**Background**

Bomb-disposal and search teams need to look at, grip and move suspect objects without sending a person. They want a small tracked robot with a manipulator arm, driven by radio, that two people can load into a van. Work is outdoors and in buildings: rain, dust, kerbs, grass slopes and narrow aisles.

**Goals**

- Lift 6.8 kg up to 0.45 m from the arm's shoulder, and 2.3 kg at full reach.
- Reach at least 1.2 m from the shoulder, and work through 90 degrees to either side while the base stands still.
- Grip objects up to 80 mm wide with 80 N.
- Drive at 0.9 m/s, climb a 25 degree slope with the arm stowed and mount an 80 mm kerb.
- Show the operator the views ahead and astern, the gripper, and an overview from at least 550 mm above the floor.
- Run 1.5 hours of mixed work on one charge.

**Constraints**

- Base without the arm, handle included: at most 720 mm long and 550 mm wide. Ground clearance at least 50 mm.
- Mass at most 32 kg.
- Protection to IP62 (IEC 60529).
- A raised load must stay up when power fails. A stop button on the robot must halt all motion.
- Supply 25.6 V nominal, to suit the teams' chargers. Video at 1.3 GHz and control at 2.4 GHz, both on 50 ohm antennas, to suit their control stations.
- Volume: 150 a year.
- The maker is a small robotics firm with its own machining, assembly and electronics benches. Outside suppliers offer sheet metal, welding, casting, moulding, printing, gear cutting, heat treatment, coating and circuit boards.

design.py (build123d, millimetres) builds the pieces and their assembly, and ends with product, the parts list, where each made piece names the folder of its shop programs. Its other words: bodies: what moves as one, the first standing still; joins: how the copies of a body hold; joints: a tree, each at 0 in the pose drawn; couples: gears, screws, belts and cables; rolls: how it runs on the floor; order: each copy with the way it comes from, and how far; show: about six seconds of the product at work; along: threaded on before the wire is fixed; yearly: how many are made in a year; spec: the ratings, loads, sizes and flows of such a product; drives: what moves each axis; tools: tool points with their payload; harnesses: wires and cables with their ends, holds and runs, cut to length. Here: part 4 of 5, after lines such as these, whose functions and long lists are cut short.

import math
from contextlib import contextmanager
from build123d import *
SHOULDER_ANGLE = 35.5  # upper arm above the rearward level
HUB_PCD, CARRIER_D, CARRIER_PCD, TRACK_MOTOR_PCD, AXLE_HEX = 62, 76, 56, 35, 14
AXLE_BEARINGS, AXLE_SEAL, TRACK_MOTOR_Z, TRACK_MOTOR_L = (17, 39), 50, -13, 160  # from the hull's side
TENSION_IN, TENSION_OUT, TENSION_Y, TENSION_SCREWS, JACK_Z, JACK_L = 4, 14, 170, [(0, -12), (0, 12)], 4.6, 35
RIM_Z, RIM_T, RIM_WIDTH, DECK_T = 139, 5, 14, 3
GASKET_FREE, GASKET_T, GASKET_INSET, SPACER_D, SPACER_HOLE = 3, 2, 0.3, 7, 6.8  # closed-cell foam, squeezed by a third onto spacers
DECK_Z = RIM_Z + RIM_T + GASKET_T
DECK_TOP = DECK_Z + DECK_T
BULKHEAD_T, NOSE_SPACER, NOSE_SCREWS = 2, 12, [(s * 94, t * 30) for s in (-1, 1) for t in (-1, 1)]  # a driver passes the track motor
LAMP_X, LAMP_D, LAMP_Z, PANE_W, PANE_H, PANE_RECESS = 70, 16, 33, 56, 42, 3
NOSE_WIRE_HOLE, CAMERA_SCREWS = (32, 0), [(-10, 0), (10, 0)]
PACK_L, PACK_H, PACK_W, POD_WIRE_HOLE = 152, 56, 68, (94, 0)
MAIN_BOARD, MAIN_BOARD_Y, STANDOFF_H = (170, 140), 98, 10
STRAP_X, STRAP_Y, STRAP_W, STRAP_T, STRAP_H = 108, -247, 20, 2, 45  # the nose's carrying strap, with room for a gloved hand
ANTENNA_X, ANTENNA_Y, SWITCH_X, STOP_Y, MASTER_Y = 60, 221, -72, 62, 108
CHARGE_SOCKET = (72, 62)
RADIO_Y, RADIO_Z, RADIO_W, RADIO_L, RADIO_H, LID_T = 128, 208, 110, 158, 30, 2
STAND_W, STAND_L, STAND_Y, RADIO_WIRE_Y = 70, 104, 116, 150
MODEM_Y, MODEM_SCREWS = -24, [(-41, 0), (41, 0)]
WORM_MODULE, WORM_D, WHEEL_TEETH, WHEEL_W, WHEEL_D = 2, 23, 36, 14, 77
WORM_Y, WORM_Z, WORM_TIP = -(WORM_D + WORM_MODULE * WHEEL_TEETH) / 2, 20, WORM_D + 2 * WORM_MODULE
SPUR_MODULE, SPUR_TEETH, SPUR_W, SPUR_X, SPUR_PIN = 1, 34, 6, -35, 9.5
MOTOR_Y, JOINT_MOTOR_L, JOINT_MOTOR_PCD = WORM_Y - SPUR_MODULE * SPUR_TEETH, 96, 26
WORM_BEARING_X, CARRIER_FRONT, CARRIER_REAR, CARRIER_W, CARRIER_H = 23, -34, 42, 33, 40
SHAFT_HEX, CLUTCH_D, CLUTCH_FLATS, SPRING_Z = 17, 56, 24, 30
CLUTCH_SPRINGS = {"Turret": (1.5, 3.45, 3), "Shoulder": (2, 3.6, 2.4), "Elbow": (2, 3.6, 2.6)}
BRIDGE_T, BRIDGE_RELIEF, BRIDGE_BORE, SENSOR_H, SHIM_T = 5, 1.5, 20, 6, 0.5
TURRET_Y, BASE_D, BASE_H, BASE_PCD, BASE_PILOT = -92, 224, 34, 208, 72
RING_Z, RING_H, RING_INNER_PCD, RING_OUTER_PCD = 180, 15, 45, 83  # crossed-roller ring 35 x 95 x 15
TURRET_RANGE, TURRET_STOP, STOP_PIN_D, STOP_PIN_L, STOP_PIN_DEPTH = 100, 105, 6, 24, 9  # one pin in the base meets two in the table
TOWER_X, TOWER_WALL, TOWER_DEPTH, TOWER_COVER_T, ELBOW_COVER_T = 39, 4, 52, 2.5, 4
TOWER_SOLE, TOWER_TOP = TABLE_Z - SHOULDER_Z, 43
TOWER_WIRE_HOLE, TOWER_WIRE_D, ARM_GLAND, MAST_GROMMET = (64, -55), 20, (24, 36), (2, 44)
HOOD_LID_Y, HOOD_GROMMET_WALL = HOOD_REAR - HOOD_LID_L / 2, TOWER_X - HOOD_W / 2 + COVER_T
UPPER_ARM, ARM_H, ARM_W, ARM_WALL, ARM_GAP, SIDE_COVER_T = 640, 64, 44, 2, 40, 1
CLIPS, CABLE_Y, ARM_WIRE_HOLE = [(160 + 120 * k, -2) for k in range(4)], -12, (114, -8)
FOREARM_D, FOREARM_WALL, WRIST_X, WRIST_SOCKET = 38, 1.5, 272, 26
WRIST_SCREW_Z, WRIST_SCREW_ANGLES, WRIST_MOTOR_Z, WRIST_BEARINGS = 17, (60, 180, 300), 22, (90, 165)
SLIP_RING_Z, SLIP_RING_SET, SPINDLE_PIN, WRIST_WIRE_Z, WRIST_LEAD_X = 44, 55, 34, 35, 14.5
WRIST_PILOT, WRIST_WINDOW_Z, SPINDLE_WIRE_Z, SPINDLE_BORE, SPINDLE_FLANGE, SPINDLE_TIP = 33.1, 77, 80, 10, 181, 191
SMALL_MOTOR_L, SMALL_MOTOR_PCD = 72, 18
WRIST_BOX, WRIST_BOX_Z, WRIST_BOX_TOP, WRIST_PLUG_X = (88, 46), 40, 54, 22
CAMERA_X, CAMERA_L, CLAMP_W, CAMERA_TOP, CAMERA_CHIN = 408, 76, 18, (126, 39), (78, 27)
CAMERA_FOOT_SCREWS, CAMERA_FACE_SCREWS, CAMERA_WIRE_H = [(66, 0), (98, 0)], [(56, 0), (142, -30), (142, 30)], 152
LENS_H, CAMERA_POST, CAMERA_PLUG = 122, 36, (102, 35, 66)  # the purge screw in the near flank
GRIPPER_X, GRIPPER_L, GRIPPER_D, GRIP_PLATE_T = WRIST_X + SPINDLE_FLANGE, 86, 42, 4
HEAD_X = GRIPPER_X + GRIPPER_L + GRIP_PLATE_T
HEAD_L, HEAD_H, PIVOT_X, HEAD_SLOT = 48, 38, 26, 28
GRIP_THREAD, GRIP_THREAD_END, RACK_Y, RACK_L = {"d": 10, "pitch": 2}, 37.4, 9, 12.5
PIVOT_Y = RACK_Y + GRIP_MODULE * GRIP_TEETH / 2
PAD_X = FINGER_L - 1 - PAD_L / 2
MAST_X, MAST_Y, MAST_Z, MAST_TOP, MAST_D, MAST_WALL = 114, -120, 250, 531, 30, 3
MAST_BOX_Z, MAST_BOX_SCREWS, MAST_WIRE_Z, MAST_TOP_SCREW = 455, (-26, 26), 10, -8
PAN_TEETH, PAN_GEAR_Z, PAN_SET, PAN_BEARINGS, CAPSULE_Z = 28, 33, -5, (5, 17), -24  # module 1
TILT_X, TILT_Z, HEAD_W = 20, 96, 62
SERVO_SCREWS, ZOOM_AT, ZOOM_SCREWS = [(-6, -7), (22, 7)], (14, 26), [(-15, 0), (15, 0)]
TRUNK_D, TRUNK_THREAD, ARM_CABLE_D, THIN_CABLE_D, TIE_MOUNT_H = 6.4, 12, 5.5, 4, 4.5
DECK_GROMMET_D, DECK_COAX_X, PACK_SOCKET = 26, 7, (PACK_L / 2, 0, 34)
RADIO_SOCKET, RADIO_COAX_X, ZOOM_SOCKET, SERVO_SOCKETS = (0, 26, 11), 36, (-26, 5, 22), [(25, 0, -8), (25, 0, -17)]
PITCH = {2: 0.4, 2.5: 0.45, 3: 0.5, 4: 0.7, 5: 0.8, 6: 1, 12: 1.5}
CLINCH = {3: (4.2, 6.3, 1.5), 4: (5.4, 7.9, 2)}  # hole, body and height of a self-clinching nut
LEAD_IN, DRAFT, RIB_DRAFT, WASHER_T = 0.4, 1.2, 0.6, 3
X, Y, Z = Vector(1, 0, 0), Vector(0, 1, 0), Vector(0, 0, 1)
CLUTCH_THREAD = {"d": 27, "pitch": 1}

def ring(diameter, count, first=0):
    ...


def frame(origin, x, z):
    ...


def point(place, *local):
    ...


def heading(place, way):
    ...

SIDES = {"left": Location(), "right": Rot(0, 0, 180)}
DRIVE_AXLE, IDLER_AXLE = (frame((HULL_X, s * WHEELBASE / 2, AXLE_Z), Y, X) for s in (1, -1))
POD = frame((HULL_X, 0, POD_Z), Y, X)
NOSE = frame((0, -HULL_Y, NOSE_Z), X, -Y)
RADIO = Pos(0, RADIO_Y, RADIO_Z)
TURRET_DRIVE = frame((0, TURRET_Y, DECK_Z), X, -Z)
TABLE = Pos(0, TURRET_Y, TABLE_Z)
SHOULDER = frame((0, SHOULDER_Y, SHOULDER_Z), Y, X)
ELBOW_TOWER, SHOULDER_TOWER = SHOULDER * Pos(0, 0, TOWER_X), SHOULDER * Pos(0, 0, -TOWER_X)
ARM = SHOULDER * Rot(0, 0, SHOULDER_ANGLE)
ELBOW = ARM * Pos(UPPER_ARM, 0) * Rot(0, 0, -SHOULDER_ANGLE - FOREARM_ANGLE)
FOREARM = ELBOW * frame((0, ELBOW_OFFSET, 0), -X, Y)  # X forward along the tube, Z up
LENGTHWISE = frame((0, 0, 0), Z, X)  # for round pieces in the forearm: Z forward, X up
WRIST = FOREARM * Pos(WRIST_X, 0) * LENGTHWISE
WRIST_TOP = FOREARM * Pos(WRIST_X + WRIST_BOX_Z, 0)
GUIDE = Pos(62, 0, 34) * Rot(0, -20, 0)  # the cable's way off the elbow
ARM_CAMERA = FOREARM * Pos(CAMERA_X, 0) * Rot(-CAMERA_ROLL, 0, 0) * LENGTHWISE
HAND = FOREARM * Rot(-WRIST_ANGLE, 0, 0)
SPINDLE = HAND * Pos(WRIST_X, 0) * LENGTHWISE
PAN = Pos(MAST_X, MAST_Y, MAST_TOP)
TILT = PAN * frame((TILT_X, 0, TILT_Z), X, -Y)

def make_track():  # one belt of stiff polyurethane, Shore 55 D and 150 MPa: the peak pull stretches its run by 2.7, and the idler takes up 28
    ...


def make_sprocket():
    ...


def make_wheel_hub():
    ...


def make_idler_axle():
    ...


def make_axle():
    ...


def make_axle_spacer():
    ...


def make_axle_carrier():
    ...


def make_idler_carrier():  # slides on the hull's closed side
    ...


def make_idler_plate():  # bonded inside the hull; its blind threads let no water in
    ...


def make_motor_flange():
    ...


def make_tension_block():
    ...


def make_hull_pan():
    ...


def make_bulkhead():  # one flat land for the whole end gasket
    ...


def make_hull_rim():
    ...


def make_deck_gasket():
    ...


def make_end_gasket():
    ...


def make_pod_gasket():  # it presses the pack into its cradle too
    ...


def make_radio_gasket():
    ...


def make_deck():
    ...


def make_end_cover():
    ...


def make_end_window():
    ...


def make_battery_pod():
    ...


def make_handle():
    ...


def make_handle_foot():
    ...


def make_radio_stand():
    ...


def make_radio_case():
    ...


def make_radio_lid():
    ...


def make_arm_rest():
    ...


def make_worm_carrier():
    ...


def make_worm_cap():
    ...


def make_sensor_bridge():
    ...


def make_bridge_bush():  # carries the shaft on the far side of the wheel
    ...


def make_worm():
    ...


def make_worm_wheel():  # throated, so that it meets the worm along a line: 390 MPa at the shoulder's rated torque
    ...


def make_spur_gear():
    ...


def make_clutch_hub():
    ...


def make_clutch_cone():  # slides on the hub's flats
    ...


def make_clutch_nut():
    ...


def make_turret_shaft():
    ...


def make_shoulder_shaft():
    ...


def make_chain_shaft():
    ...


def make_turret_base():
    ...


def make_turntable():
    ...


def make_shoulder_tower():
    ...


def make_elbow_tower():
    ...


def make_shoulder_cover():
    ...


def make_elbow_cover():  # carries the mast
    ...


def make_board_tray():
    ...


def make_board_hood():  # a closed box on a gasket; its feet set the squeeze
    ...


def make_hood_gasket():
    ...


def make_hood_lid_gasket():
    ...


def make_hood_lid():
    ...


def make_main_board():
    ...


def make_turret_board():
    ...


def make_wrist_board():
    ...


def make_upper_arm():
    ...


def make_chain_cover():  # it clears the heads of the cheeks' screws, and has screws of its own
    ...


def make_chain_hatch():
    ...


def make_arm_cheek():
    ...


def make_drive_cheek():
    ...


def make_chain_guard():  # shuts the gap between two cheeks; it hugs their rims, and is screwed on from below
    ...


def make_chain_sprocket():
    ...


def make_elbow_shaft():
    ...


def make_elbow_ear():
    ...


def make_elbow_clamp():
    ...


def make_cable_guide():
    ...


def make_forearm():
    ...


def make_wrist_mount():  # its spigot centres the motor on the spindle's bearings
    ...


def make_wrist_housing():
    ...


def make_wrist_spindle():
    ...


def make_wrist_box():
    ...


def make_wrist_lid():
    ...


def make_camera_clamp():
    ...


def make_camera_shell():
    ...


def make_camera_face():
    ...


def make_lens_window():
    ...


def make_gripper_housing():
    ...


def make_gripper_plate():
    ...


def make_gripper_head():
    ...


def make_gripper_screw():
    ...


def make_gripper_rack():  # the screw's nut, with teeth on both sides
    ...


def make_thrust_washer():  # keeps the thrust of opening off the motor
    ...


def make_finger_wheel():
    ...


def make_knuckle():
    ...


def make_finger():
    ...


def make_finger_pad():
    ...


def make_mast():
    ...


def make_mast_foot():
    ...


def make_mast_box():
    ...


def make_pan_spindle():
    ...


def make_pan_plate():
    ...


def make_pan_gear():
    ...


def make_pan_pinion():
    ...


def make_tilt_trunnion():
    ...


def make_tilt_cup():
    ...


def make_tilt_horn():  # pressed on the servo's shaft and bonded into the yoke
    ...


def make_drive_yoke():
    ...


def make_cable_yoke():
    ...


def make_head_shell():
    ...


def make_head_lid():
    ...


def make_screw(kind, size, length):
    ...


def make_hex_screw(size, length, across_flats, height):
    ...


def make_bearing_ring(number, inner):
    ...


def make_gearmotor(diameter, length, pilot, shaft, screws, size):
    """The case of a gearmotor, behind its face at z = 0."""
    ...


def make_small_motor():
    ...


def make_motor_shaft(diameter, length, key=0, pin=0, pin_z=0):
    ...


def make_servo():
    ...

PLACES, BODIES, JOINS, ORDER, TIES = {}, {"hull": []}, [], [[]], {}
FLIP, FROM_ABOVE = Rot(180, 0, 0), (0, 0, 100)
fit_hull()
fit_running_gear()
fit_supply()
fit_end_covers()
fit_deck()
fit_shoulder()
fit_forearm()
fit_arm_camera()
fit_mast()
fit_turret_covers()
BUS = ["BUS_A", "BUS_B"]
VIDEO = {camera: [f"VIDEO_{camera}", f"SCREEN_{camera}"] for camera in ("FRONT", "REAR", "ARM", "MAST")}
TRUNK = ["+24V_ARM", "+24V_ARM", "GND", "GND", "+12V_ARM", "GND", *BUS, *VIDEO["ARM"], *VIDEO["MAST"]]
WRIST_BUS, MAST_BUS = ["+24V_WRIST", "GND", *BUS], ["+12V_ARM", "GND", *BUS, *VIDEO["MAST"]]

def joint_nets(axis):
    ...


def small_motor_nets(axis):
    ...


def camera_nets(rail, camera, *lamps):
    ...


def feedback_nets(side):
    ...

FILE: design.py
MAIN_SOCKETS = {
    "J1": ["GND", "PACK_LEFT"], "J2": ["GND", "PACK_RIGHT"],  # batteries
    "J3": ["LEFT_A", "LEFT_B"], "J4": ["RIGHT_A", "RIGHT_B"],  # track motors
    "J5": feedback_nets("LEFT"), "J6": feedback_nets("RIGHT"),  # their brakes and encoders
    "J7": joint_nets("TURRET"), "J8": TRUNK,
    "J9": camera_nets("+12V", "FRONT", "INFRARED", "WHITE"), "J10": camera_nets("+12V", "REAR", "INFRARED", "WHITE"),
    "J11": ["+12V", "GND", *BUS, *[net for pair in VIDEO.values() for net in pair]],  # radio
    "J12": ["MASTER_IN", "MASTER_OUT", "+12V", "COIL"],  # master switch and stop button
    "J13": ["CHARGE", "GND"],  # charge socket
}
TURRET_SOCKETS = {"J1": TRUNK, "J2": joint_nets("SHOULDER"), "J3": joint_nets("ELBOW"), "J4": WRIST_BUS + camera_nets("+12V_ARM", "ARM", "ARM_LAMP"), "J5": MAST_BUS}
WRIST_SOCKETS = {"J1": WRIST_BUS, "J2": small_motor_nets("WRIST"), "J3": small_motor_nets("GRIP")}
HARNESSES, WORLD = [], Location()
RADIO_UNIT = RADIO * Pos(0, MODEM_Y, 2)
SIGNAL, FINE = ("AWG26", 0.3), ("AWG28", 0.8)
COAX, PAIR = ("micro coax 75 ohm", 1.1), ("2x0.08 twisted pair robot cable", 1.9)


def plug(board, reference, threaded=False, **more):
    return {"board": f"{board} board-1", "ref": reference, **({"fitted_in_place": True} if threaded else {}), **more}


def terminal(copy, place, at, out, row, by="lead", **more):
    return {"on": copy, "by": by, "at": point(place, *at), "out": heading(place, Vector(out).normalized()), "row": heading(place, row), **more}


def hold(place, at, along, **how):
    """Without words it is a loose breakout."""
    return {"at": point(place, *at), "along": heading(place, Vector(along).normalized()), **how}


def tie(name, bundle):
    mount, place = TIES[name]
    return hold(place, (0, 0, TIE_MOUNT_H + bundle / 2), X, tie=mount)


def way(place, *points):
    return [list(point(place, *p)) for p in points]


def covered(cover, *via):
    return {"via": list(via), "cover": cover}


def colour(net):
    named = {"GND": "black", "+5V": "pink", "+12V": "orange", "+12V_ARM": "orange", "BUS_A": "green", "BUS_B": "white"}
    return named.get(net) or ("red" if net.startswith(("+", "PACK", "CHARGE")) else "yellow" if net.startswith("VIDEO") else "grey" if net.startswith("SCREEN") else "brown" if net.endswith(("_A", "_IN")) else "blue" if net.endswith(("_B", "_OUT")) else "violet")


def wires(nets, source, pins, target, size):
    """Silicone wires from these pins of the source to the target's pins 1, 2, ...; size is (gauge, amps)."""
    return [[nets[pin - 1], f"{source}.{pin}", f"{target}.{k}", f"{size[0]} silicone {colour(nets[pin - 1])}", size[1]] for k, pin in enumerate(pins, 1) if pin]


def cable(make, nets, source, pin, target, target_pin):
    """Two cores, from a pin and the next; make is (kind, diameter)."""
    cores = [[nets[pin + k - 1], str(pin + k), str(target_pin + k), colour(nets[pin + k - 1]), 0.05] for k in (0, 1)]
    return {"kind": make[0], "d": make[1], "from": source, "to": target, "cores": cores}


def harness(name, after, ends, holds, runs, *groups, **more):
    HARNESSES.append({"name": name, "after": after, "ends": ends, "holds": holds, "runs": runs, "wires": [wire for wire_group in groups for wire in wire_group], **more})


def wire_hull():  # what leads to the deck is long enough to lift it by 120, and to pull the plugs
    board_in = "Button screw M3x6-1"
    for number, name, holds, run in (
        (1, "left", {}, [115, [80, 76, 106]]),
        (2, "right", {f"t{k}": tie(f"pack {k}", 5.8) for k in (1, 2, 3)}, [80, [72, 30, 100], "t1", 76, "t2", 86, "t3", 125]),
    ):
        side, board = SIDES[name], plug("Main", f"J{number}", True, keyed="either pack may take either socket")
        pack = terminal(f"Battery-{number}", side * POD * Pos(0, 0, GASKET_T), PACK_SOCKET, X, Y, "XT30", keyed="it reaches only the pack in its own pod")
        runs = [["board", *run, *way(side * POD, (*POD_WIRE_HOLE, -10), (*POD_WIRE_HOLE, 12)), "pack"]]
        harness(f"{name} battery", f"Battery-{number}", {"board": board, "pack": pack}, holds, runs, wires(MAIN_SOCKETS[f"J{number}"], "board", (1, 2), "pack", ("AWG16", 10)))

    for number, name, holds, runs in (
        (1, "left", {"y": hold(WORLD, (-72, 176, 100), (-1, 2, 0))}, [["power", 65, [-52, 152, 108], "y"], ["feedback", 37, "y"], ["y", 54, [-80, 200, 100], "motor"]]),
        (2, "right", {f"t{k}": tie(f"motor {k}", 6) for k in (1, 2, 3)}, [["power", 105, [64, 136, 104], "t1", 123, "t2"], ["feedback", 125, [86, 78, 88], [93, 20, 72], "t2"], ["t2", 133, "t3", 95, [86, -198, 92], "motor"]]),
    ):
        power, feedback = f"J{2 + number}", f"J{4 + number}"
        motor = terminal(f"Track motor-{number}", SIDES[name] * DRIVE_AXLE, (0, 0, TRACK_MOTOR_Z - TRACK_MOTOR_L), -Z, Y, pitch=2.4)
        harness(f"{name} track motor", board_in, {"power": plug("Main", power), "feedback": plug("Main", feedback), "motor": motor}, holds, runs,
                wires(MAIN_SOCKETS[power], "power", (1, 2), "motor", ("AWG16", 7)), wires(MAIN_SOCKETS[feedback], "feedback", (0, 0, *range(1, 7)), "motor", SIGNAL))

    for number, name, side, holds, run in (
        (1, "nose", SIDES["left"], {"t1": tie("nose 1", 3.5), "t2": tie("nose 2", 3.5)}, [100, [-56, 24, 88], "t1", 136, "t2", 138, [0, -210, 66], [30, -237, 84]]),
        (2, "tail", SIDES["right"], {}, [150, [-32, 172, 112], [-32, 210, 126], [-32, 236, 112]]),
    ):
        end, reference = side * NOSE, f"J{8 + number}"
        ends = {
            "board": plug("Main", reference, True),
            "camera": terminal(f"Camera-{number}", end, (0, 14, 12), Y, Z, pitch=1.3),
            "infrared": terminal(f"Infrared lamp-{number}", end, (-LAMP_X, 0, GASKET_T + LAMP_Z - 16), -Z, Y, "solder", pitch=4),
            "white": terminal(f"White lamp-{number}", end, (LAMP_X, 0, GASKET_T + LAMP_Z - 16), -Z, Y, "solder", pitch=4),
        }
        runs = [
            ["board", *run, *way(end, (*NOSE_WIRE_HOLE, -6)), "y"],
            ["y", 62, *way(end, (26, 16, 19), (8, 26, 13)), "camera"],
            ["y", 175, *way(end, (26, -16, 18), (0, -26, 12), (-40, -24, 8), (-62, -8, 5)), "infrared"],
            ["y", 90, *way(end, (40, 8, 19), (56, 22, 12), (68, 10, 5)), "white"],
        ]
        harness(name, board_in, ends, {**holds, "y": hold(end, (*NOSE_WIRE_HOLE, 9), Z)}, runs,
                *[wires(MAIN_SOCKETS[reference], "board", pins, target, SIGNAL) for target, pins in (("camera", (1, 2)), ("infrared", (5, 6)), ("white", (7, 8)))],
                cables=[cable(COAX, MAIN_SOCKETS[reference], "board", 3, "camera", 3)])

    switches = {name: terminal(f"{piece}-1", Pos(SWITCH_X, y, DECK_TOP), (0, 0, -24), -Z, X, "solder", pitch=5) for name, piece, y in (("master", "Master switch", MASTER_Y), ("stop", "Stop button", STOP_Y))}
    harness("switches", "Master switch-1", {"board": plug("Main", "J12"), **switches}, {"t": tie("switches", 4)},
            [["board", 200, [-52, 70, 104], [-40, 124, 112], [-16, 104, 130], "t"], ["t", 85, [-66, 90, 124], [-72, 98, 106], "master"], ["t", 90, [-66, 84, 124], [-72, 72, 106], "stop"]],
            wires(MAIN_SOCKETS["J12"], "board", (1, 2), "master", ("AWG22", 1.5)), wires(MAIN_SOCKETS["J12"], "board", (3, 4), "stop", ("AWG22", 0.1)))
    socket = terminal("Charge socket-1", Pos(*CHARGE_SOCKET, DECK_TOP), (0, 0, -12), -Z, X, "solder", pitch=5)
    harness("charge", "Charge socket-1", {"board": plug("Main", "J13"), "socket": socket}, {"t": tie("charge", 4)},
            [["board", 190, [50, 92, 108], [30, 124, 120], [58, 128, 134], "t", 58, [70, 72, 122], "socket"]], wires(MAIN_SOCKETS["J13"], "board", (1, 2), "socket", ("AWG18", 4)))

    radio = terminal("Radio-1", RADIO_UNIT, RADIO_SOCKET, Y, X, "JST PH 12")
    through_deck = lambda x, along: hold(WORLD, (x, RADIO_WIRE_Y, DECK_Z + DECK_T / 2), along, by="Deck grommet-1")
    harness("radio", "Master switch-1", {"board": plug("Main", "J11", True), "radio": radio}, {"deck": through_deck(0, Z)}, [["board", 200, [6, RADIO_WIRE_Y - 20, 98], [12, RADIO_WIRE_Y - 70, 110], [4, RADIO_WIRE_Y - 20, 124], "deck", 88, [0, RADIO_WIRE_Y, RADIO_Z], "radio"]],
            wires(MAIN_SOCKETS["J11"], "board", (1, 2), "radio", ("AWG26", 0.7)), cables=[cable(PAIR if pin == 3 else COAX, MAIN_SOCKETS["J11"], "board", pin, "radio", pin) for pin in (3, 5, 7, 9, 11)])
    for side, name in ((-1, "Video"), (1, "Control")):
        ends = {
            "radio": terminal("Radio-1", RADIO_UNIT, (side * RADIO_COAX_X, RADIO_SOCKET[1] + 3, RADIO_SOCKET[2]), Y, X, "SMA", fitted_in_place=True, keyed="reverse polarity on the video side"),
            "antenna": terminal(f"{name} antenna-1", Pos(side * ANTENNA_X, ANTENNA_Y, DECK_TOP), (0, -8, -9.5), -Y, X),
        }
        *above, below = [[side * x, RADIO_WIRE_Y + y, z] for x, y, z in ((26, 16, 226), (9, 6, 222), (7, 2, 200), (14, 8, 131))]
        holds = {"deck": through_deck(side * DECK_COAX_X, -Z), "t": tie(name, 1.8)}
        harness(f"{name.lower()} antenna", "Master switch-1", ends, holds, [["radio", 120, *above, "deck", 58, below, "t", 46, "antenna"]], cables=[{"kind": "coax RG178", "d": 1.8, "from": "radio", "to": "antenna", "amps": 0.2}])

    *shaft, bow = [[x, TURRET_Y + y, z] for x, y, z in ((24, 32, 84), (10, 8, 72), (0, 0, 98), (0, 0, 160), (4, 6, 262))]
    holds = {"t": tie("trunk", 7.4), "table": hold(TABLE, (0, 0, -1.5), Z, by="Trunk bushing-1")}
    runs = [covered("twisted", "hull", 190, [-20, 30, 106], [-46, 0, 80], [-50, -38, 86], "t", 224, *shaft, "table", 92, bow, "turret")]
    harness("trunk", "Cap screw M3x16-1", {"hull": plug("Main", "J8"), "turret": plug("Turret", "J1", True)}, holds, runs,
            wires(TRUNK, "hull", (1, 2, 3, 4), "turret", ("AWG20", 3.7)), wires(TRUNK, "hull", (0, 0, 0, 0, 5, 6), "turret", ("AWG24", 1.2)),
            cables=[cable(make, TRUNK, "hull", pin, "turret", pin) for make, pin in ((PAIR, 7), (COAX, 9), (COAX, 11))])


def wire_joint(name, number, board, nets, drive_place, sensor_place, after, breakout, runs):
    ends = {
        "board": board,
        "motor": terminal(f"{name.capitalize()} motor-1", drive_place, (JOINT_MOTOR_L - WORM_BEARING_X, MOTOR_Y + 6, WORM_Z), X, Z, pitch=2),
        "sensor": terminal(f"Angle sensor-{number}", sensor_place, (0, -19, CARRIER_H + BRIDGE_T + 2.5), -Y, X, pitch=1.3),
    }
    harness(f"{name} drive", after, ends, {"y": breakout}, runs, wires(nets, "board", (1, 2), "motor", ("AWG22", 2.8)), wires(nets, "board", (3, 4, 5), "sensor", SIGNAL))


def wire_joints():
    wire_joint("turret", 1, plug("Main", "J7"), MAIN_SOCKETS["J7"], TURRET_DRIVE, TURRET_DRIVE, "Angle sensor-1", hold(WORLD, (10, 8, 98), (1, -1, 0)),
               [["board", 165, [-34, 64, 112], [-8, 66, 126], [0, 30, 116], "y"], ["y", 110, [60, -8, 100], [86, -14, 114], "motor"], ["y", 90, [8, -40, 96], "sensor"]])
    for name, number, side, place in (("shoulder", 2, -1, SHOULDER_TOWER), ("elbow", 3, 1, ELBOW_TOWER)):
        inside = lambda *points: way(place, *[(x, y, side * z) for x, y, z in points])
        runs = [["board", 60, *inside((68, -62, -18), (67, -59, -2)), "y"], ["y", 40, *inside((76, -58, 22), (80, -68, 20)), "motor"], ["y", 120, *inside((56, -52, 42), (12, -47, 48)), "sensor"]]
        wire_joint(name, number, plug("Turret", f"J{number}", True, keyed="by the housing's colour"), TURRET_SOCKETS[f"J{number}"], place * Pos(0, 0, min(side, 0) * CARRIER_H),
                   place * Rot(0, 90 - 90 * side, 0), "Hood grommet-2", hold(place, (67, -58, side * 10), side * Z), runs)


def wire_arm():
    nets, near = TURRET_SOCKETS["J4"], -ARM_W / 2 - SIDE_COVER_T
    ends = {
        "board": plug("Turret", "J4", True),
        "wrist": terminal("Wrist socket-1", WRIST_TOP, (WRIST_PLUG_X - 42, 0, WRIST_BOX_TOP + 36), -X, Y, "M12 4", drawn="Wrist plug-1"),
        "camera": terminal("Camera-3", ARM_CAMERA, (LENS_H + 14, 0, CAMERA_POST + 16), X, Y, "solder", pitch=2),
        "lamp": terminal("White lamp-3", ARM_CAMERA, (CAMERA_CHIN[0] + 6, 0, CAMERA_L - 12), -Z, Y, "solder", pitch=4),
    }
    holds = {
        "tie": tie("arm", 5),
        "gland": hold(ELBOW_TOWER, (ARM_GLAND[0], TOWER_TOP + 7, ARM_GLAND[1]), Y, by="Cable gland-1"),
        "far": hold(ARM, (*ARM_WIRE_HOLE, ARM_W / 2 - 1), -Z, by="Thin grommet-3"),
        "near": hold(ARM, (*ARM_WIRE_HOLE, near + 1), -Z, by="Grommet-1"),
        **{f"c{k}": hold(ARM, (x, CABLE_Y, near - 5.2), X, by=f"Cable clip-{k}") for k, (x, _) in enumerate(CLIPS, 1)},
        "guide": hold(FOREARM * GUIDE, (3, 0, 0), X, by="Cable guide-1"),
        "fork": hold(FOREARM * GUIDE, (69, 0, 0), X, by="Cable guide-1"),
        "shell": hold(ARM_CAMERA, (CAMERA_WIRE_H, 0, 1), Z, by="Small grommet-2"),
    }
    runs = [
        covered("braid", "board", 130, *way(ELBOW_TOWER, (52, -58, -36), (63, -51, -2), (72, -36, 14)), "tie", 100, *way(ELBOW_TOWER, (60, 14, 32), (32, 24, 36)), "gland"),
        covered("sleeve", "gland", 248, *way(ELBOW_TOWER, (50, 104, 38), (108, 84, 44), (110, 56, 16)), "far", 44, "near", 60, *way(ARM, (130, -10, -39)), "c1", 121, "c2", 121, "c3", 121, "c4"),
        covered("sleeve", "c4", 440, *way(ARM, (630, -72, -36), (700, -74, -28), (734, -6, -14)), *way(FOREARM, (5, -2, 30)), "guide", 66, "fork"),
        covered("yellow sleeve", "fork", 172, "wrist"),
        covered("sleeve", "fork", 305, *way(FOREARM, (320, 20, 142)), "shell"),
        ["shell", 62, *way(ARM_CAMERA, (151, 0, 42)), "camera"],
        ["shell", 150, *way(ARM_CAMERA, (138, -16, 18), (100, -20, 14), (76, -4, 26)), "lamp"],
    ]
    harness("arm", "Tapping screw 2.9x13-1", ends, holds, runs, wires(nets, "board", (1, 2), "wrist", ("AWG22", 1.2)), wires(nets, "board", (5, 6), "camera", SIGNAL),
            wires(nets, "board", (9, 10), "lamp", SIGNAL), cables=[cable(PAIR, nets, "board", 3, "wrist", 3), cable(COAX, nets, "board", 7, "camera", 3)])


def wire_wrist():
    board_in, hole, motor_size = "Tapping screw 2.2x6.5-1", WRIST_WIRE_Z - WRIST_BOX_Z, ("AWG28", 0.6)
    for name, reference, after, far_end, route, size in (
        ("wrist socket", "J1", "Wrist socket-1", terminal("Wrist socket-1", WRIST_TOP, (WRIST_PLUG_X, 0, WRIST_BOX_TOP - 4), -Z, X, "solder", pitch=2), [125, *way(WRIST_TOP, (20, 9, 42), (4, 6, 48), (-14, -4, 50))], ("AWG24", 1.2)),
        ("wrist motor", "J2", "@wrist motor", terminal("Small motor-1", WRIST, (0, 0, WRIST_MOTOR_Z - SMALL_MOTOR_L), -Z, Y, "PicoBlade 6"),
         [185, *way(WRIST_TOP, (-16, 8, 48), (hole - 2, 0, 36), (hole - 2, 0, 20)), *way(WRIST, (WRIST_LEAD_X, 0, 26), (WRIST_LEAD_X, 0, 10), (WRIST_LEAD_X, 0, -56), (7, 0, -68))], motor_size),
        ("slip ring", "J3", board_in, terminal("Slip ring-1", WRIST, (13.5, 0, SLIP_RING_Z), -Z, Y, pitch=1.3), [60, *way(WRIST_TOP, (4, 8, 47), (hole + 2, 0, 36), (hole + 2, 0, 20))], motor_size),
    ):
        nets = WRIST_SOCKETS[reference]
        harness(name, after, {"board": plug("Wrist", reference, reference != "J1", after=board_in if reference == "J2" else after, keyed="by the housing's colour"), "unit": far_end}, {}, [["board", *route, "unit"]], wires(nets, "board", range(1, len(nets) + 1), "unit", size))
    motor_back = GRIPPER_X + GRIPPER_L - SMALL_MOTOR_L - WRIST_X
    ends = {
        "ring": terminal("Slip ring rotor-1", SPINDLE, (8.6, 0, SLIP_RING_Z + 22), Z, Y, pitch=1),
        "motor": terminal("Small motor-2", SPINDLE, (0, 0, motor_back), -Z, Y, "PicoBlade 6", fitted_in_place=True),
    }
    slack = [(x, y, SPINDLE_FLANGE - 1 + 1.2 * k) for k, (x, y) in enumerate(ring(19, 5))]
    route = way(SPINDLE, (9, 0, SPINDLE_WIRE_Z - 4), (4, 0, SPINDLE_WIRE_Z), (0, 0, SPINDLE_WIRE_Z + 8), (0, 0, SPINDLE_FLANGE - 7), *slack)
    harness("gripper motor", "Slip ring-1", ends, {}, [["ring", 182, *route, "motor"]], wires(WRIST_SOCKETS["J3"], "ring", range(1, 7), "motor", motor_size))


def wire_mast():
    box, cable_x = Pos(MAST_X, MAST_Y, MAST_BOX_Z), TOWER_X + MAST_GROMMET[1] - MAST_X
    ends = {"board": plug("Turret", "J5", True), "ring": terminal("Capsule slip ring-1", PAN, (0, 0, CAPSULE_Z), -Z, Y, pitch=1.3, after="@pan spindle")}
    holds = {"tie": tie("mast", 3.5), "tower": hold(ELBOW_TOWER, (MAST_GROMMET[0], TOWER_TOP - 1, MAST_GROMMET[1]), Y, by="Small grommet-1"), "box": hold(box, (cable_x, 0, -34), Z, by="Small grommet-3", after="@mast box")}
    runs = [
        covered("braid", "board", 120, *way(ELBOW_TOWER, (52, -64, -22), (59, -57, -2), (62, -46, 26)), "tie", 115, *way(ELBOW_TOWER, (62, 16, 46), (30, 27, 47), (12, 28, 46)), "tower"),
        covered("sleeve", "tower", 65, "box"),
        ["box", 105, *way(box, (-28, 0, 0), (-14, 0, MAST_WIRE_Z), (0, 0, 28)), "ring"],
    ]
    harness("mast", "Small grommet-1", ends, holds, runs, wires(MAST_BUS, "board", (1, 2), "ring", ("AWG26", 0.8)),
            cables=[cable(make, MAST_BUS, "board", pin, "ring", pin) for make, pin in ((PAIR, 3), (COAX, 5))])

    # The bus runs through both servos, in at one socket and out at the other
    servos = {"pan": (1, PAN * Pos(0, -PAN_TEETH, PAN_GEAR_Z - 2)), "tilt": (2, TILT * Pos(0, 0, HEAD_W / 2 - 4) * Rot(0, 0, 180))}
    ends = {
        "ring": terminal("Capsule slip ring rotor-1", PAN, (0, 0, CAPSULE_Z + 23), Z, X, pitch=1),
        "camera": terminal("Zoom camera-1", TILT * Pos(*ZOOM_AT, 16) * FLIP, ZOOM_SOCKET, -X, Z, "PicoBlade 6"),
        **{f"{name}_{port}": terminal(f"Servo-{number}", place, at, X, Y, "PicoBlade 4", keyed="both sockets carry the same nets") for name, (number, place) in servos.items() for port, at in zip(("in", "out"), SERVO_SOCKETS)},
    }
    holds = {"base": hold(PAN, (22, 8, 38.5), X, tie="Cable yoke-1"), "head": hold(TILT, (-10, 0, -10), -X, tie="Head lid-1")}
    runs = [
        ["ring", 62, *way(PAN, (-1, 0, 32), (3, 1, 40.5), (12, 6, 41)), "base"],
        ["base", 56, *way(PAN, (33, 0, 35), (35, -20, 25)), "pan_in"],
        ["base", 61, *way(PAN, (33, 2, 31), (36, -20, 16)), "pan_out"],
        covered("braid", "base", 134, *way(PAN, (32, 18, 37), (28, 35, 38), (24, 41, 50), (TILT_X, 43, TILT_Z - 8), (TILT_X, 36, TILT_Z), (TILT_X, 20, TILT_Z)), "head"),
        ["head", 48, *way(TILT, (-28, -4, -6), (-34, -6, 10)), "tilt_in"],
        ["head", 39, *way(TILT, (-26, 2, -8), (-33, 2, 2)), "tilt_out"],
        ["head", 36, *way(TILT, (-24, 11, -8)), "camera"],
    ]
    harness("mast head", "Servo-2", ends, holds, runs,
            *[wires(MAST_BUS, source, range(1, 5), target, FINE) for source, target in (("ring", "pan_in"), ("pan_out", "tilt_in"), ("tilt_out", "camera"))],
            cables=[cable(COAX, MAST_BUS, "ring", 5, "camera", 5)])


wire_hull()
wire_joints()
wire_arm()
wire_wrist()
wire_mast()

# ================================================================ materials and bought parts
ALU, ALU_HARD, ALU_SHEET, STEEL, STAINLESS = "aluminium 6061-T6", "aluminium 7075-T6", "aluminium 5052-H32", "alloy steel 42CrMo4", "stainless steel 303"
BLACK, BLACK_PLASTIC, HULL_PAINT = "#25272a anodised", "#25272a plastic", "#b8a596 paint"

MADE = {
    (ALU_SHEET, HULL_PAINT): ["Hull pan", "Bulkhead", "Hull rim"],
    (ALU, HULL_PAINT): ["Deck"],
    (ALU, BLACK): ["Wheel hub", "Axle carrier", "Idler carrier", "Tension block", "Handle foot", "Radio case", "Radio lid", "Turret base", "Turntable", "Shoulder tower", "Elbow tower", "Shoulder cover", "Elbow cover",
                   "Upper arm", "Elbow clamp", "Forearm", "Wrist housing", "Camera clamp", "Gripper housing", "Gripper head", "Mast", "Mast foot", "Pan spindle", "Pan plate", "Hood lid", "Chain hatch"],
    (ALU, "aluminium"): ["Axle spacer", "Tilt trunnion", "Tilt cup", "Motor flange", "Arm rest", "Worm carrier", "Worm cap", "Sensor bridge", "Arm cheek", "Drive cheek", "Wrist mount", "Gripper plate", "Tilt horn", "Idler plate"],
    (ALU_SHEET, "aluminium"): ["Chain cover"],
    (ALU_HARD, "aluminium"): ["Clutch hub", "Clutch cone", "Turret shaft", "Elbow ear", "Wrist spindle", "Knuckle", "Finger"],
    (STAINLESS, "stainless steel"): ["Axle", "Idler axle", "Clutch nut"],
    (STEEL, "steel"): ["Worm"],
    (STEEL, "nickel"): ["Gripper screw", "Gripper rack", "Finger wheel", "Shoulder shaft", "Chain shaft", "Elbow shaft"],
    ("steel C45", "blackened steel"): ["Spur gear"],
    ("steel C45", "zinc steel"): ["Chain sprocket"],
    ("aluminium 6061-T4", "#25272a paint"): ["Handle"],
    ("phosphor bronze", "bronze"): ["Bridge bush", "Thrust washer"],
    ("brass C360", "brass"): ["Pan gear", "Pan pinion"],
    ("acrylic", "#1a2228 plastic"): ["End window", "Lens window"],
    ("TPU", "#dfbd88 rubber"): ["Track"],
    ("rubber EPDM", "black rubber"): ["Finger pad"],
    ("foam", "black rubber"): ["Deck gasket", "End gasket", "Pod gasket", "Radio gasket", "Hood gasket", "Hood lid gasket"],
    ("PA6-GF30", "#d4b078 plastic"): ["Sprocket"],
    ("ASA", "#b8a596 plastic"): ["End cover"],
    ("ASA", "#f0e4c8 plastic"): ["Battery pod"],
    ("PA12", "#f2c21a plastic"): ["Cable guide"],
    ("PA12", BLACK_PLASTIC): ["Radio stand", "Board tray", "Board hood", "Chain guard", "Wrist box", "Wrist lid", "Camera shell", "Camera face", "Mast box", "Drive yoke", "Cable yoke", "Head shell", "Head lid"],
    ("FR4", "green"): ["Main board", "Turret board", "Wrist board"],
}
STANDARDS = {"Cap": "ISO4762", "Button": "ISO7380", "Countersunk": "ISO10642", "Hex": "ISO4017", "Set": "ISO4026", "Tapping": "TAPPING"}


def nut_threads(pattern, size, start, end):
    return [{"male": False, "d": size, "pitch": PITCH[size], "from": [x, y, start], "to": [x, y, end]} for x, y in pattern]


def panel_thread(length):
    return [{"male": True, "d": 16, "pitch": 1, "from": [0, 0, 0], "to": [0, 0, -length]}]


def bought(name, grams, finish, material, **more):
    return {"bought": name, "grams": grams, "finish": finish, "material": material, **more}


def bought_unit(piece, moving, name, grams, finish="steel", material="steel", **more):
    """The fixed and the moving part of a unit, with their grams."""
    return {piece: bought(name, grams[0], finish, material, **more), f"{piece} {moving}": bought(name, grams[1], "steel", "steel")}


JOINT_MOTOR_THREADS = nut_threads(ring(JOINT_MOTOR_PCD, 4, 45), 3, 0, -7.5)
PIECES = {name: {"folder": name.lower().replace(" ", "_"), "material": material, "finish": finish} for (material, finish), names in MADE.items() for name in names}
PIECES["Clutch hub"]["threads"] = [{"male": True, **CLUTCH_THREAD, "from": [0, 0, 40], "to": [0, 0, SPRING_Z + 1]}]
PIECES["Clutch nut"]["threads"] = [{"male": False, **CLUTCH_THREAD, "from": [0, 0, 0], "to": [0, 0, 6]}]
PIECES["Gripper screw"]["threads"] = [{"male": True, **GRIP_THREAD, "from": [0, 0, GRIP_THREAD_END], "to": [0, 0, 17.5]}]
PIECES["Gripper rack"]["threads"] = [{"male": False, **GRIP_THREAD, "from": [-RACK_L / 2, 0, 0], "to": [RACK_L / 2, 0, 0]}]
PIECES |= {name: {"bought": f"{STANDARDS[name.split()[0]]} {name.split()[-1]}", "finish": "stainless steel"} for name in PLACES if " screw " in name}
PIECES |= {name: {"bought": f"BEARING {name.split()[1]}"} for name in PLACES if name.startswith("Bearing 6")}
PIECES |= {
    **bought_unit("Track motor", "shaft", "DC gear motor 24 V 150 W, planetary 43:1, with encoder and spring-applied brake", (980, 35), threads=nut_threads(ring(TRACK_MOTOR_PCD, 4), 4, 0, -10)),
    **bought_unit("Turret motor", "shaft", "DC gear motor 24 V 20 W, planetary 44:1", (370, 14), threads=JOINT_MOTOR_THREADS),
    **bought_unit("Shoulder motor", "shaft", "DC gear motor 24 V 60 W, planetary 79:1", (430, 14), threads=JOINT_MOTOR_THREADS),
    **bought_unit("Elbow motor", "shaft", "DC gear motor 24 V 60 W, planetary 66:1", (430, 14), threads=JOINT_MOTOR_THREADS),
    **bought_unit("Small motor", "shaft", "DC gear motor 24 V 10 W, planetary 246:1, with multi-turn absolute encoder", (140, 6), threads=nut_threads(ring(SMALL_MOTOR_PCD, 3, 60), 2, 0, -5)),
    **bought_unit("Servo", "shaft", "bus servo 12 V 0.9 N m, metal gears 288:1, with absolute encoder", (21, 2), "black plastic", "PA6-GF30", threads=nut_threads(SERVO_SCREWS, 2, 0, -23)),
    **bought_unit("Angle sensor", "rotor", "hollow-shaft absolute angle sensor 5 V, bore 16", (12, 3), "blue plastic", "PBT-GF30"),
    **bought_unit("Slip ring", "rotor", "through-bore slip ring 12 x 33, 6 ways 2 A, with leads", (22, 6), "black plastic", "PBT-GF30"),
    **bought_unit("Capsule slip ring", "rotor", "capsule slip ring 12.4, 6 ways 2 A, one pair with coax leads", (5, 1), "black plastic", "PBT-GF30"),
    "Turret outer ring": bought("crossed roller bearing RU66 UU, 35 x 95 x 15", 380, "steel", "steel"),
    "Turret inner ring": bought("crossed roller bearing RU66 UU, 35 x 95 x 15", 240, "steel", "steel", threads=nut_threads(ring(RING_INNER_PCD, 8), 4, RING_H, 0)),
    "Bearing 7001 outer ring": bought("angular contact ball bearing 7001, 12 x 28 x 8", 16, "steel", "steel"),
    "Bearing 7001 inner ring": bought("angular contact ball bearing 7001, 12 x 28 x 8", 6, "steel", "steel"),
    "Worm wheel": bought(f"throated worm wheel DIN 3975, CuSn12Ni, module {WORM_MODULE}, {WHEEL_TEETH} teeth, bored to order", 250, "bronze", "phosphor bronze"),
    "Chain": bought("nickel-plated roller chain ISO 606 084 in two lengths, joined by M5 anchor rods of class 10.9 and a turnbuckle with lock nuts", 435, "nickel", "steel"),
    "Battery": bought("LiFePO4 battery pack 25.6 V 4.5 Ah with XT30 socket, and protection that reads its own thermistor", 1080, "blue plastic", "PVC"),
    "Radio": bought("radio and video encoder module 12 V 8 W", 160, "aluminium", "aluminium", threads=nut_threads(MODEM_SCREWS, 3, 0, 7)),
    "Camera": bought("video camera module 12 V 1 W, 640 x 480", 25, "black plastic", "ABS", threads=nut_threads(CAMERA_SCREWS, 3, 0, 7)),
    "Zoom camera": bought("zoom block camera 10x, 12 V 3 W", 70, "black plastic", "ABS", threads=nut_threads(ZOOM_SCREWS, 3, 0, 7)),
    "White lamp": bought("LED lamp 12 V 1 W, white, 16 mm", 8, "#8d8f8c plastic", "aluminium"),
    "Infrared lamp": bought("LED lamp 12 V 1 W, infrared, 16 mm", 8, "black plastic", "aluminium"),
    "Video antenna": bought("bulkhead antenna 1.3 GHz, 50 ohm", 70, BLACK_PLASTIC, "ABS", threads=panel_thread(12)),
    "Control antenna": bought("bulkhead antenna 2.4 GHz, 50 ohm", 65, BLACK_PLASTIC, "ABS", threads=panel_thread(12)),
    "Stop button": bought("latching stop button 16 mm, 30 V 3 A", 22, BLACK_PLASTIC, "PA6", threads=panel_thread(14)),
    "Master switch": bought("rotary switch 16 mm, 30 V 5 A", 20, BLACK_PLASTIC, "PA6", threads=panel_thread(14)),
    "Deck vent": bought("stainless membrane vent plug M16, low head", 14, "stainless steel", "stainless steel", threads=panel_thread(9)),
    "Vent plug": bought("membrane vent plug M16", 6, BLACK_PLASTIC, "PA6", threads=panel_thread(8)),
    "Charge socket": bought("sealed charge socket 16 mm, 2 pins 10 A, with cap", 14, BLACK_PLASTIC, "PA6", threads=panel_thread(12)),
    "Wrist socket": bought("M12 panel socket, 4 pins", 12, "nickel", "brass", threads=[*panel_thread(7), {"male": True, "d": 12, "pitch": 1, "from": [0, 0, 17], "to": [0, 0, 5]}]),
    "Wrist plug": bought("M12 angled plug, 4 pins", 16, "#f2c21a plastic", "PA6", threads=[{"male": False, "d": 12, "pitch": 1, "from": [0, 0, 0], "to": [0, 0, 8]}]),
    "Panel nut": bought("panel nut M16x1", 3, "nickel", "brass", threads=[{"male": False, "d": 16, "pitch": 1, "from": [0, 0, 0], "to": [0, 0, 3]}]),
    "Lip seal": bought("rotary shaft seal 22 x 35 x 7", 6, "black rubber", "rubber NBR"),
    "Nose strap": bought(f"carrying strap {STRAP_W} x {STRAP_T}, spring steel band in PVC, bowed, holes {2 * STRAP_X} apart", 42, "black rubber", "PVC"),
    "Bore cap": bought("sealing end cap 35 x 7", 7, "black rubber", "rubber NBR"),
    "Thrust bush": bought("flanged sintered bronze bush 6 x 8 x 8", 3, "bronze", "sintered bronze"),
    **{f"{name} spring": bought(f"disc spring DIN 2093 56 x 28.5 x {t}, free height {free}", 14 * t, "blackened steel", "spring steel") for name, (t, free, _) in CLUTCH_SPRINGS.items()},
    **{f"Spring pin {size}": bought(f"spring pin ISO 8752 {size}", grams, "blackened steel", "spring steel") for size, grams in (("2.5x10", 0.3), ("3x16", 0.6), ("6x12", 1.7), ("6x24", 3.4))},
    "Pivot pin": bought("grooved pin 6 x 36, grooved at one end", 8, "steel", "steel"),
    "Drive pin": bought("grooved pin ISO 8742 2.5 x 10, grooved in its middle third", 0.4, "steel", "steel"),
    "Shim ring": bought(f"shim ring DIN 988 22 x 28 x {SHIM_T}", 1, "steel", "steel"),
    "Support washer": bought("hardened shim ring DIN 988 6 x 12 x 1", 0.7, "steel", "steel"),
    "Spacer ring": bought("spacer ring 15 x 20 x 2", 2, "steel", "steel"),
    "Spacer": bought(f"spacer 4.3 x {SPACER_D} x {GASKET_T}", 0.13, "aluminium", "aluminium"),
    "Long spacer": bought(f"spacer 4.3 x {SPACER_D} x {NOSE_SPACER}", 1.6, "aluminium", "aluminium"),
    "Deck grommet": bought(f"three-hole grommet {DECK_GROMMET_D} for a wall of 3", 5, "black rubber", "rubber EPDM"),
    "Circlip 16": bought("circlip DIN 471 16 x 1", 1, "blackened steel", "spring steel", flexible=True),
    "Circlip 15": bought("circlip DIN 471 15 x 1", 1, "blackened steel", "spring steel", flexible=True),
    "Wide washer": bought(f"wide washer 6.4 x 22 x {WASHER_T}", 8, "blackened steel", "steel"),
    "Grommet": bought(f"grommet {ARM_CABLE_D} x 10 for a wall of 3", 1, "black rubber", "rubber EPDM"),
    "Thin grommet": bought(f"grommet {ARM_CABLE_D} x 10 for a wall of 2", 1, "black rubber", "rubber EPDM"),
    "Trunk bushing": bought("epoxy-potted wire feed-through M12 x 1.5 with O-ring, IP68", 11, "nickel", "brass", threads=[{"male": True, "d": TRUNK_THREAD, "pitch": PITCH[TRUNK_THREAD], "from": [0, 0, 0], "to": [0, 0, -8]}]),
    "Hood grommet": bought(f"grommet 16 x {TOWER_WIRE_D} for a wall of {HOOD_GROMMET_WALL:g}", 2, "black rubber", "rubber EPDM"),
    "Small grommet": bought(f"grommet {THIN_CABLE_D} x 10 for a wall of 3", 1, "black rubber", "rubber EPDM"),
    "Large grommet": bought("grommet 10 x 16 for a wall of 3", 2, "black rubber", "rubber EPDM"),
    "Tie mount": bought("adhesive cable tie mount 19 x 19", 1, "white plastic", "PA6"),
    "Tube plug": bought(f"ribbed plug for a tube {FOREARM_D} x {FOREARM_WALL}", 6, BLACK_PLASTIC, "polyethylene"),
    "Port plug": bought("blanking grommet 20", 5, "black rubber", "rubber NBR"),
    "Cable clip": bought(f"nylon P-clip {ARM_CABLE_D}", 1, "black plastic", "PA6"),
    "Cable gland": {"bought": "GLAND M12", "finish": "black plastic"},
    "Bumper": {"bought": "FOOT 14x4"},
    "Standoff": {"bought": f"STANDOFF M3x{STANDOFF_H}"},
    "Washer": {"bought": "ISO7089 M5", "finish": "stainless steel"},
    "Lock nut": {"bought": "ISO7040 M5"},
    **{f"Clinch nut M{size}": {"bought": f"CLINCH M{size}"} for size in CLINCH},
}


# ================================================================ motion
def hinge(name, on, moves, place, span=None):
    return {"name": name, "type": "hinge", "on": on, "moves": moves, "at": point(place, 0, 0), "axis": heading(place, Z), **({"range": span} if span else {})}


def couple(follows, drive, between, **how):
    return {"follows": follows, "drive": drive, "between": between, **how}


def drive(joint, motor, number, rated, peak, speed, **more):
    return {"joint": joint, "by": [f"{motor}-{number}", f"{motor} shaft-{number}"], "rated": rated, "peak": peak, "speed": speed, **more}


FINGER_PIVOTS, GRIP_SHUT, GRIP_OPEN = HAND * Pos(HEAD_X + PIVOT_X, 0), -13.6, 6.5
RACK_PER_DEGREE = math.radians(PIVOT_Y - RACK_Y)
JOINTS = [
    *[hinge(f"{name} track", "hull", f"{name} wheel", frame(point(side * DRIVE_AXLE, 0, 0), Y, X)) for name, side in SIDES.items()],
    *[hinge(f"{name} idler", "hull", f"{name} idler", frame(point(side * IDLER_AXLE, 0, 0), Y, X)) for name, side in SIDES.items()],
    hinge("turret", "hull", "turret", TABLE, [-TURRET_RANGE, TURRET_RANGE]),
    hinge("shoulder", "turret", "upper arm", SHOULDER, [-SHOULDER_ANGLE, 180 - SHOULDER_ANGLE]),
    hinge("elbow", "upper arm", "forearm", ELBOW * FLIP, [-35, 135]),
    hinge("chain shaft", "turret", "chain shaft", SHOULDER * FLIP),
    hinge("wrist", "forearm", "gripper", WRIST),
    hinge("grip", "gripper", "left finger", FINGER_PIVOTS * Pos(0, PIVOT_Y), [GRIP_SHUT, GRIP_OPEN]),
    hinge("right finger", "gripper", "right finger", FINGER_PIVOTS * Pos(0, -PIVOT_Y), [-GRIP_OPEN, -GRIP_SHUT]),
    hinge("gripper screw", "gripper", "gripper screw", FINGER_PIVOTS * LENGTHWISE),
    hinge("gripper rack", "gripper", "gripper rack", FINGER_PIVOTS * LENGTHWISE, [RACK_PER_DEGREE * angle for angle in (GRIP_SHUT, GRIP_OPEN)]) | {"type": "slide"},
    hinge("pan", "turret", "pan", PAN),
    hinge("pan pinion", "pan", "pan pinion", PAN * Pos(0, -PAN_TEETH)),
    hinge("tilt", "pan", "tilt", TILT, [-45, 90]),
]
COUPLES = [
    couple("left idler", "left track", ["Sprocket-1", "Sprocket-2"], belt="Track-1"),
    couple("right idler", "right track", ["Sprocket-3", "Sprocket-4"], belt="Track-2"),
    couple("chain shaft", "elbow", ["Chain sprocket-1", "Chain sprocket-2"], belt="Chain-1"),
    couple("gripper rack", "grip", ["Gripper rack-1", "Finger wheel-1"], ratio=RACK_PER_DEGREE),
    couple("right finger", "gripper rack", ["Finger wheel-2", "Gripper rack-1"], ratio=-1 / RACK_PER_DEGREE),
    couple("gripper screw", "gripper rack", ["Gripper screw-1", "Gripper rack-1"], ratio=-360 / GRIP_THREAD["pitch"]),
    couple("pan pinion", "pan", ["Pan pinion-1", "Pan gear-1"], ratio=1),
]
for number, (name, output, body, place) in enumerate((("turret", "turret", "hull", TURRET_DRIVE), ("shoulder", "shoulder", "turret", SHOULDER_TOWER * Pos(0, 0, -CARRIER_H)), ("elbow", "chain shaft", "turret", ELBOW_TOWER)), 1):
    JOINTS += [hinge(f"{name} {part}", body, f"{name} {part}", place * frame((0, y, WORM_Z), Y, X)) for part, y in (("worm", WORM_Y), ("motor", MOTOR_Y))]
    COUPLES += [
        couple(f"{name} worm", output, [f"Worm-{number}", f"Worm wheel-{number}"], ratio=-WHEEL_TEETH if name == "shoulder" else WHEEL_TEETH),
        couple(f"{name} motor", f"{name} worm", [f"Spur gear-{2 * number}", f"Spur gear-{2 * number - 1}"], ratio=-1),
    ]


LOADS = [{"on": f"Finger-{k}", "newtons": 80, "way": heading(HAND, side * Y), "at": point(FINGER_PIVOTS, PAD_X, side * 38)} for k, side in ((1, 1), (2, -1))]  # the grip


def copies(piece, shape):
    return [place * shape for place in PLACES[piece]]


if __name__ == "__main__":
    assembly = Compound(children=[
        *copies("Hull pan", make_hull_pan()),  # Hull pan
        *copies("Bulkhead", make_bulkhead()),  # Bulkhead
        *copies("Hull rim", make_hull_rim()),  # Hull rim
        *copies("Deck", make_deck()),  # Deck
        *copies("Wheel hub", make_wheel_hub()),  # Wheel hub
        *copies("Axle carrier", make_axle_carrier()),  # Axle carrier
        *copies("Idler carrier", make_idler_carrier()),  # Idler carrier
        *copies("Idler plate", make_idler_plate()),  # Idler plate
        *copies("Idler axle", make_idler_axle()),  # Idler axle
        *copies("Tension block", make_tension_block()),  # Tension block
        *copies("Handle foot", make_handle_foot()),  # Handle foot
        *copies("Radio case", make_radio_case()),  # Radio case
        *copies("Radio lid", make_radio_lid()),  # Radio lid
        *copies("Turret base", make_turret_base()),  # Turret base
        *copies("Turntable", make_turntable()),  # Turntable
        *copies("Shoulder tower", make_shoulder_tower()),  # Shoulder tower
        *copies("Elbow tower", make_elbow_tower()),  # Elbow tower
        *copies("Shoulder cover", make_shoulder_cover()),  # Shoulder cover
        *copies("Elbow cover", make_elbow_cover()),  # Elbow cover
        *copies("Upper arm", make_upper_arm()),  # Upper arm
        *copies("Elbow clamp", make_elbow_clamp()),  # Elbow clamp
        *copies("Forearm", make_forearm()),  # Forearm
        *copies("Wrist housing", make_wrist_housing()),  # Wrist housing
        *copies("Camera clamp", make_camera_clamp()),  # Camera clamp
        *copies("Gripper housing", make_gripper_housing()),  # Gripper housing
        *copies("Gripper head", make_gripper_head()),  # Gripper head
        *copies("Mast", make_mast()),  # Mast
        *copies("Mast foot", make_mast_foot()),  # Mast foot
        *copies("Pan spindle", make_pan_spindle()),  # Pan spindle
        *copies("Pan plate", make_pan_plate()),  # Pan plate
        *copies("Axle spacer", make_axle_spacer()),  # Axle spacer
        *copies("Tilt trunnion", make_tilt_trunnion()),  # Tilt trunnion
        *copies("Tilt cup", make_tilt_cup()),  # Tilt cup
        *copies("Motor flange", make_motor_flange()),  # Motor flange
        *copies("Arm rest", make_arm_rest()),  # Arm rest
        *copies("Worm carrier", make_worm_carrier()),  # Worm carrier
        *copies("Worm cap", make_worm_cap()),  # Worm cap
        *copies("Sensor bridge", make_sensor_bridge()),  # Sensor bridge
        *copies("Arm cheek", make_arm_cheek()),  # Arm cheek
        *copies("Drive cheek", make_drive_cheek()),  # Drive cheek
        *copies("Wrist mount", make_wrist_mount()),  # Wrist mount
        *copies("Gripper plate", make_gripper_plate()),  # Gripper plate
        *copies("Tilt horn", make_tilt_horn()),  # Tilt horn
        *copies("Chain cover", make_chain_cover()),  # Chain cover
        *copies("Clutch hub", make_clutch_hub()),  # Clutch hub
        *copies("Clutch cone", make_clutch_cone()),  # Clutch cone
        *copies("Turret shaft", make_turret_shaft()),  # Turret shaft
        *copies("Elbow ear", make_elbow_ear()),  # Elbow ear
        *copies("Wrist spindle", make_wrist_spindle()),  # Wrist spindle
        *copies("Knuckle", make_knuckle()),  # Knuckle
        *copies("Finger", make_finger()),  # Finger
        *copies("Axle", make_axle()),  # Axle
        *copies("Clutch nut", make_clutch_nut()),  # Clutch nut
        *copies("Worm", make_worm()),  # Worm
        *copies("Gripper screw", make_gripper_screw()),  # Gripper screw
        *copies("Gripper rack", make_gripper_rack()),  # Gripper rack
        *copies("Shoulder shaft", make_shoulder_shaft()),  # Shoulder shaft
        *copies("Chain shaft", make_chain_shaft()),  # Chain shaft
        *copies("Elbow shaft", make_elbow_shaft()),  # Elbow shaft
        *copies("Spur gear", make_spur_gear()),  # Spur gear
        *copies("Chain sprocket", make_chain_sprocket()),  # Chain sprocket
        *copies("Handle", make_handle()),  # Handle
        *copies("Worm wheel", make_worm_wheel()),  # Worm wheel
        *copies("Finger wheel", make_finger_wheel()),  # Finger wheel
        *copies("Bridge bush", make_bridge_bush()),  # Bridge bush
        *copies("Thrust washer", make_thrust_washer()),  # Thrust washer
        *copies("Pan gear", make_pan_gear()),  # Pan gear
        *copies("Pan pinion", make_pan_pinion()),  # Pan pinion
        *copies("End window", make_end_window()),  # End window
        *copies("Lens window", make_lens_window()),  # Lens window
        *copies("Track", make_track()),  # Track
        *copies("Finger pad", make_finger_pad()),  # Finger pad
        *copies("Deck gasket", make_deck_gasket()),  # Deck gasket
        *copies("End gasket", make_end_gasket()),  # End gasket
        *copies("Pod gasket", make_pod_gasket()),  # Pod gasket
        *copies("Radio gasket", make_radio_gasket()),  # Radio gasket
        *copies("Sprocket", make_sprocket()),  # Sprocket
        *copies("End cover", make_end_cover()),  # End cover
        *copies("Battery pod", make_battery_pod()),  # Battery pod
        *copies("Cable guide", make_cable_guide()),  # Cable guide
        *copies("Radio stand", make_radio_stand()),  # Radio stand
        *copies("Board tray", make_board_tray()),  # Board tray
        *copies("Board hood", make_board_hood()),  # Board hood
        *copies("Hood gasket", make_hood_gasket()),  # Hood gasket
        *copies("Hood lid", make_hood_lid()),  # Hood lid
        *copies("Hood lid gasket", make_hood_lid_gasket()),  # Hood lid gasket
        *copies("Chain hatch", make_chain_hatch()),  # Chain hatch
        *copies("Chain guard", make_chain_guard()),  # Chain guard
        *copies("Wrist box", make_wrist_box()),  # Wrist box
        *copies("Wrist lid", make_wrist_lid()),  # Wrist lid
        *copies("Camera shell", make_camera_shell()),  # Camera shell
        *copies("Camera face", make_camera_face()),  # Camera face
        *copies("Mast box", make_mast_box()),  # Mast box
        *copies("Drive yoke", make_drive_yoke()),  # Drive yoke
        *copies("Cable yoke", make_cable_yoke()),  # Cable yoke
        *copies("Head shell", make_head_shell()),  # Head shell
        *copies("Head lid", make_head_lid()),  # Head lid
        *copies("Main board", make_main_board()),  # Main board
        *copies("Turret board", make_turret_board()),  # Turret board
        *copies("Wrist board", make_wrist_board()),  # Wrist board
        *copies("Cap screw M3x8", make_screw("Cap", 3, 8)),  # Cap screw M3x8
        *copies("Tapping screw 4.2x25", make_screw("Tapping", 4.2, 25)),  # Tapping screw 4.2x25
        *copies("Cap screw M5x12", make_screw("Cap", 5, 12)),  # Cap screw M5x12
        *copies("Cap screw M5x35", make_screw("Cap", 5, JACK_L)),  # Cap screw M5x35
        *copies("Hex screw M5x20", make_hex_screw(5, 20, 8, 3.5)),  # Hex screw M5x20
        *copies("Cap screw M4x12", make_screw("Cap", 4, 12)),  # Cap screw M4x12
        *copies("Tapping screw 4.2x16", make_screw("Tapping", 4.2, 16)),  # Tapping screw 4.2x16
        *copies("Button screw M6x16", make_screw("Button", 6, 16)),  # Button screw M6x16
        *copies("Button screw M3x4", make_screw("Button", 3, 4)),  # Button screw M3x4
        *copies("Button screw M3x6", make_screw("Button", 3, 6)),  # Button screw M3x6
        *copies("Cap screw M3x10", make_screw("Cap", 3, 10)),  # Cap screw M3x10
        *copies("Cap screw M3x12", make_screw("Cap", 3, 12)),  # Cap screw M3x12
        *copies("Countersunk screw M4x8", make_screw("Countersunk", 4, 8)),  # Countersunk screw M4x8
        *copies("Cap screw M4x16", make_screw("Cap", 4, 16)),  # Cap screw M4x16
        *copies("Cap screw M4x25", make_screw("Cap", 4, 25)),  # Cap screw M4x25
        *copies("Set screw M3x6", make_screw("Set", 3, 6)),  # Set screw M3x6
        *copies("Countersunk screw M4x10", make_screw("Countersunk", 4, 10)),  # Countersunk screw M4x10
        *copies("Cap screw M5x40", make_screw("Cap", 5, 40)),  # Cap screw M5x40
        *copies("Button screw M4x8", make_screw("Button", 4, 8)),  # Button screw M4x8
        *copies("Button screw M4x10", make_screw("Button", 4, 10)),  # Button screw M4x10
        *copies("Button screw M3x10", make_screw("Button", 3, 10)),  # Button screw M3x10
        *copies("Cap screw M3x16", make_screw("Cap", 3, 16)),  # Cap screw M3x16
        *copies("Button screw M4x12", make_screw("Button", 4, 12)),  # Button screw M4x12
        *copies("Set screw M4x5", make_screw("Set", 4, 5)),  # Set screw M4x5
        *copies("Button screw M3x8", make_screw("Button", 3, 8)),  # Button screw M3x8
        *copies("Countersunk screw M5x16", make_screw("Countersunk", 5, 16)),  # Countersunk screw M5x16
        *copies("Cap screw M5x16", make_screw("Cap", 5, 16)),  # Cap screw M5x16
        *copies("Cap screw M4x20", make_screw("Cap", 4, 20)),  # Cap screw M4x20
        *copies("Cap screw M2x8", make_screw("Cap", 2, 8)),  # Cap screw M2x8
        *copies("Cap screw M3x50", make_screw("Cap", 3, 50)),  # Cap screw M3x50
        *copies("Tapping screw 2.2x6.5", make_screw("Tapping", 2.2, 6.5)),  # Tapping screw 2.2x6.5
        *copies("Tapping screw 2.9x9.5", make_screw("Tapping", 2.9, 9.5)),  # Tapping screw 2.9x9.5
        *copies("Cap screw M5x70", make_screw("Cap", 5, 70)),  # Cap screw M5x70
        *copies("Cap screw M3x40", make_screw("Cap", 3, 40)),  # Cap screw M3x40
        *copies("Tapping screw 2.9x13", make_screw("Tapping", 2.9, 13)),  # Tapping screw 2.9x13
        *copies("Bearing 6003 outer ring", make_bearing_ring("6003", False)),  # Bearing 6003 outer ring
        *copies("Bearing 6003 inner ring", make_bearing_ring("6003", True)),  # Bearing 6003 inner ring
        *copies("Bearing 6002 outer ring", make_bearing_ring("6002", False)),  # Bearing 6002 outer ring
        *copies("Bearing 6002 inner ring", make_bearing_ring("6002", True)),  # Bearing 6002 inner ring
        *copies("Bearing 6804 outer ring", make_bearing_ring("6804", False)),  # Bearing 6804 outer ring
        *copies("Bearing 6804 inner ring", make_bearing_ring("6804", True)),  # Bearing 6804 inner ring
        *copies("Bearing 6902 outer ring", make_bearing_ring("6902", False)),  # Bearing 6902 outer ring
        *copies("Bearing 6902 inner ring", make_bearing_ring("6902", True)),  # Bearing 6902 inner ring
        *copies("Bearing 6802 outer ring", make_bearing_ring("6802", False)),  # Bearing 6802 outer ring
        *copies("Bearing 6802 inner ring", make_bearing_ring("6802", True)),  # Bearing 6802 inner ring
        *copies("Bearing 6801 outer ring", make_bearing_ring("6801", False)),  # Bearing 6801 outer ring
        *copies("Bearing 6801 inner ring", make_bearing_ring("6801", True)),  # Bearing 6801 inner ring
        *copies("Bearing 688 outer ring", make_bearing_ring("688", False)),  # Bearing 688 outer ring
        *copies("Bearing 688 inner ring", make_bearing_ring("688", True)),  # Bearing 688 inner ring
        *copies("Track motor", make_gearmotor(42, TRACK_MOTOR_L, 24, 12, ring(TRACK_MOTOR_PCD, 4), 4)),  # Track motor
        *copies("Track motor shaft", make_motor_shaft(12, 26, key=4)),  # Track motor shaft
        *copies("Turret motor", make_gearmotor(32, JOINT_MOTOR_L, 16, 8, ring(JOINT_MOTOR_PCD, 4, 45), 3)),  # Turret motor
        *copies("Turret motor shaft", make_motor_shaft(8, 25, pin=3, pin_z=SPUR_PIN - SPUR_X - WORM_BEARING_X)),  # Turret motor shaft
        *copies("Shoulder motor", make_gearmotor(32, JOINT_MOTOR_L, 16, 8, ring(JOINT_MOTOR_PCD, 4, 45), 3)),  # Shoulder motor
        *copies("Shoulder motor shaft", make_motor_shaft(8, 25, pin=3, pin_z=SPUR_PIN - SPUR_X - WORM_BEARING_X)),  # Shoulder motor shaft
        *copies("Elbow motor", make_gearmotor(32, JOINT_MOTOR_L, 16, 8, ring(JOINT_MOTOR_PCD, 4, 45), 3)),  # Elbow motor
        *copies("Elbow motor shaft", make_motor_shaft(8, 25, pin=3, pin_z=SPUR_PIN - SPUR_X - WORM_BEARING_X)),  # Elbow motor shaft
        *copies("Small motor", make_small_motor()),  # Small motor
        *copies("Small motor shaft", make_motor_shaft(6, 16, pin=2.5, pin_z=SPINDLE_PIN - WRIST_MOTOR_Z)),  # Small motor shaft
        *copies("Servo", make_servo()),  # Servo
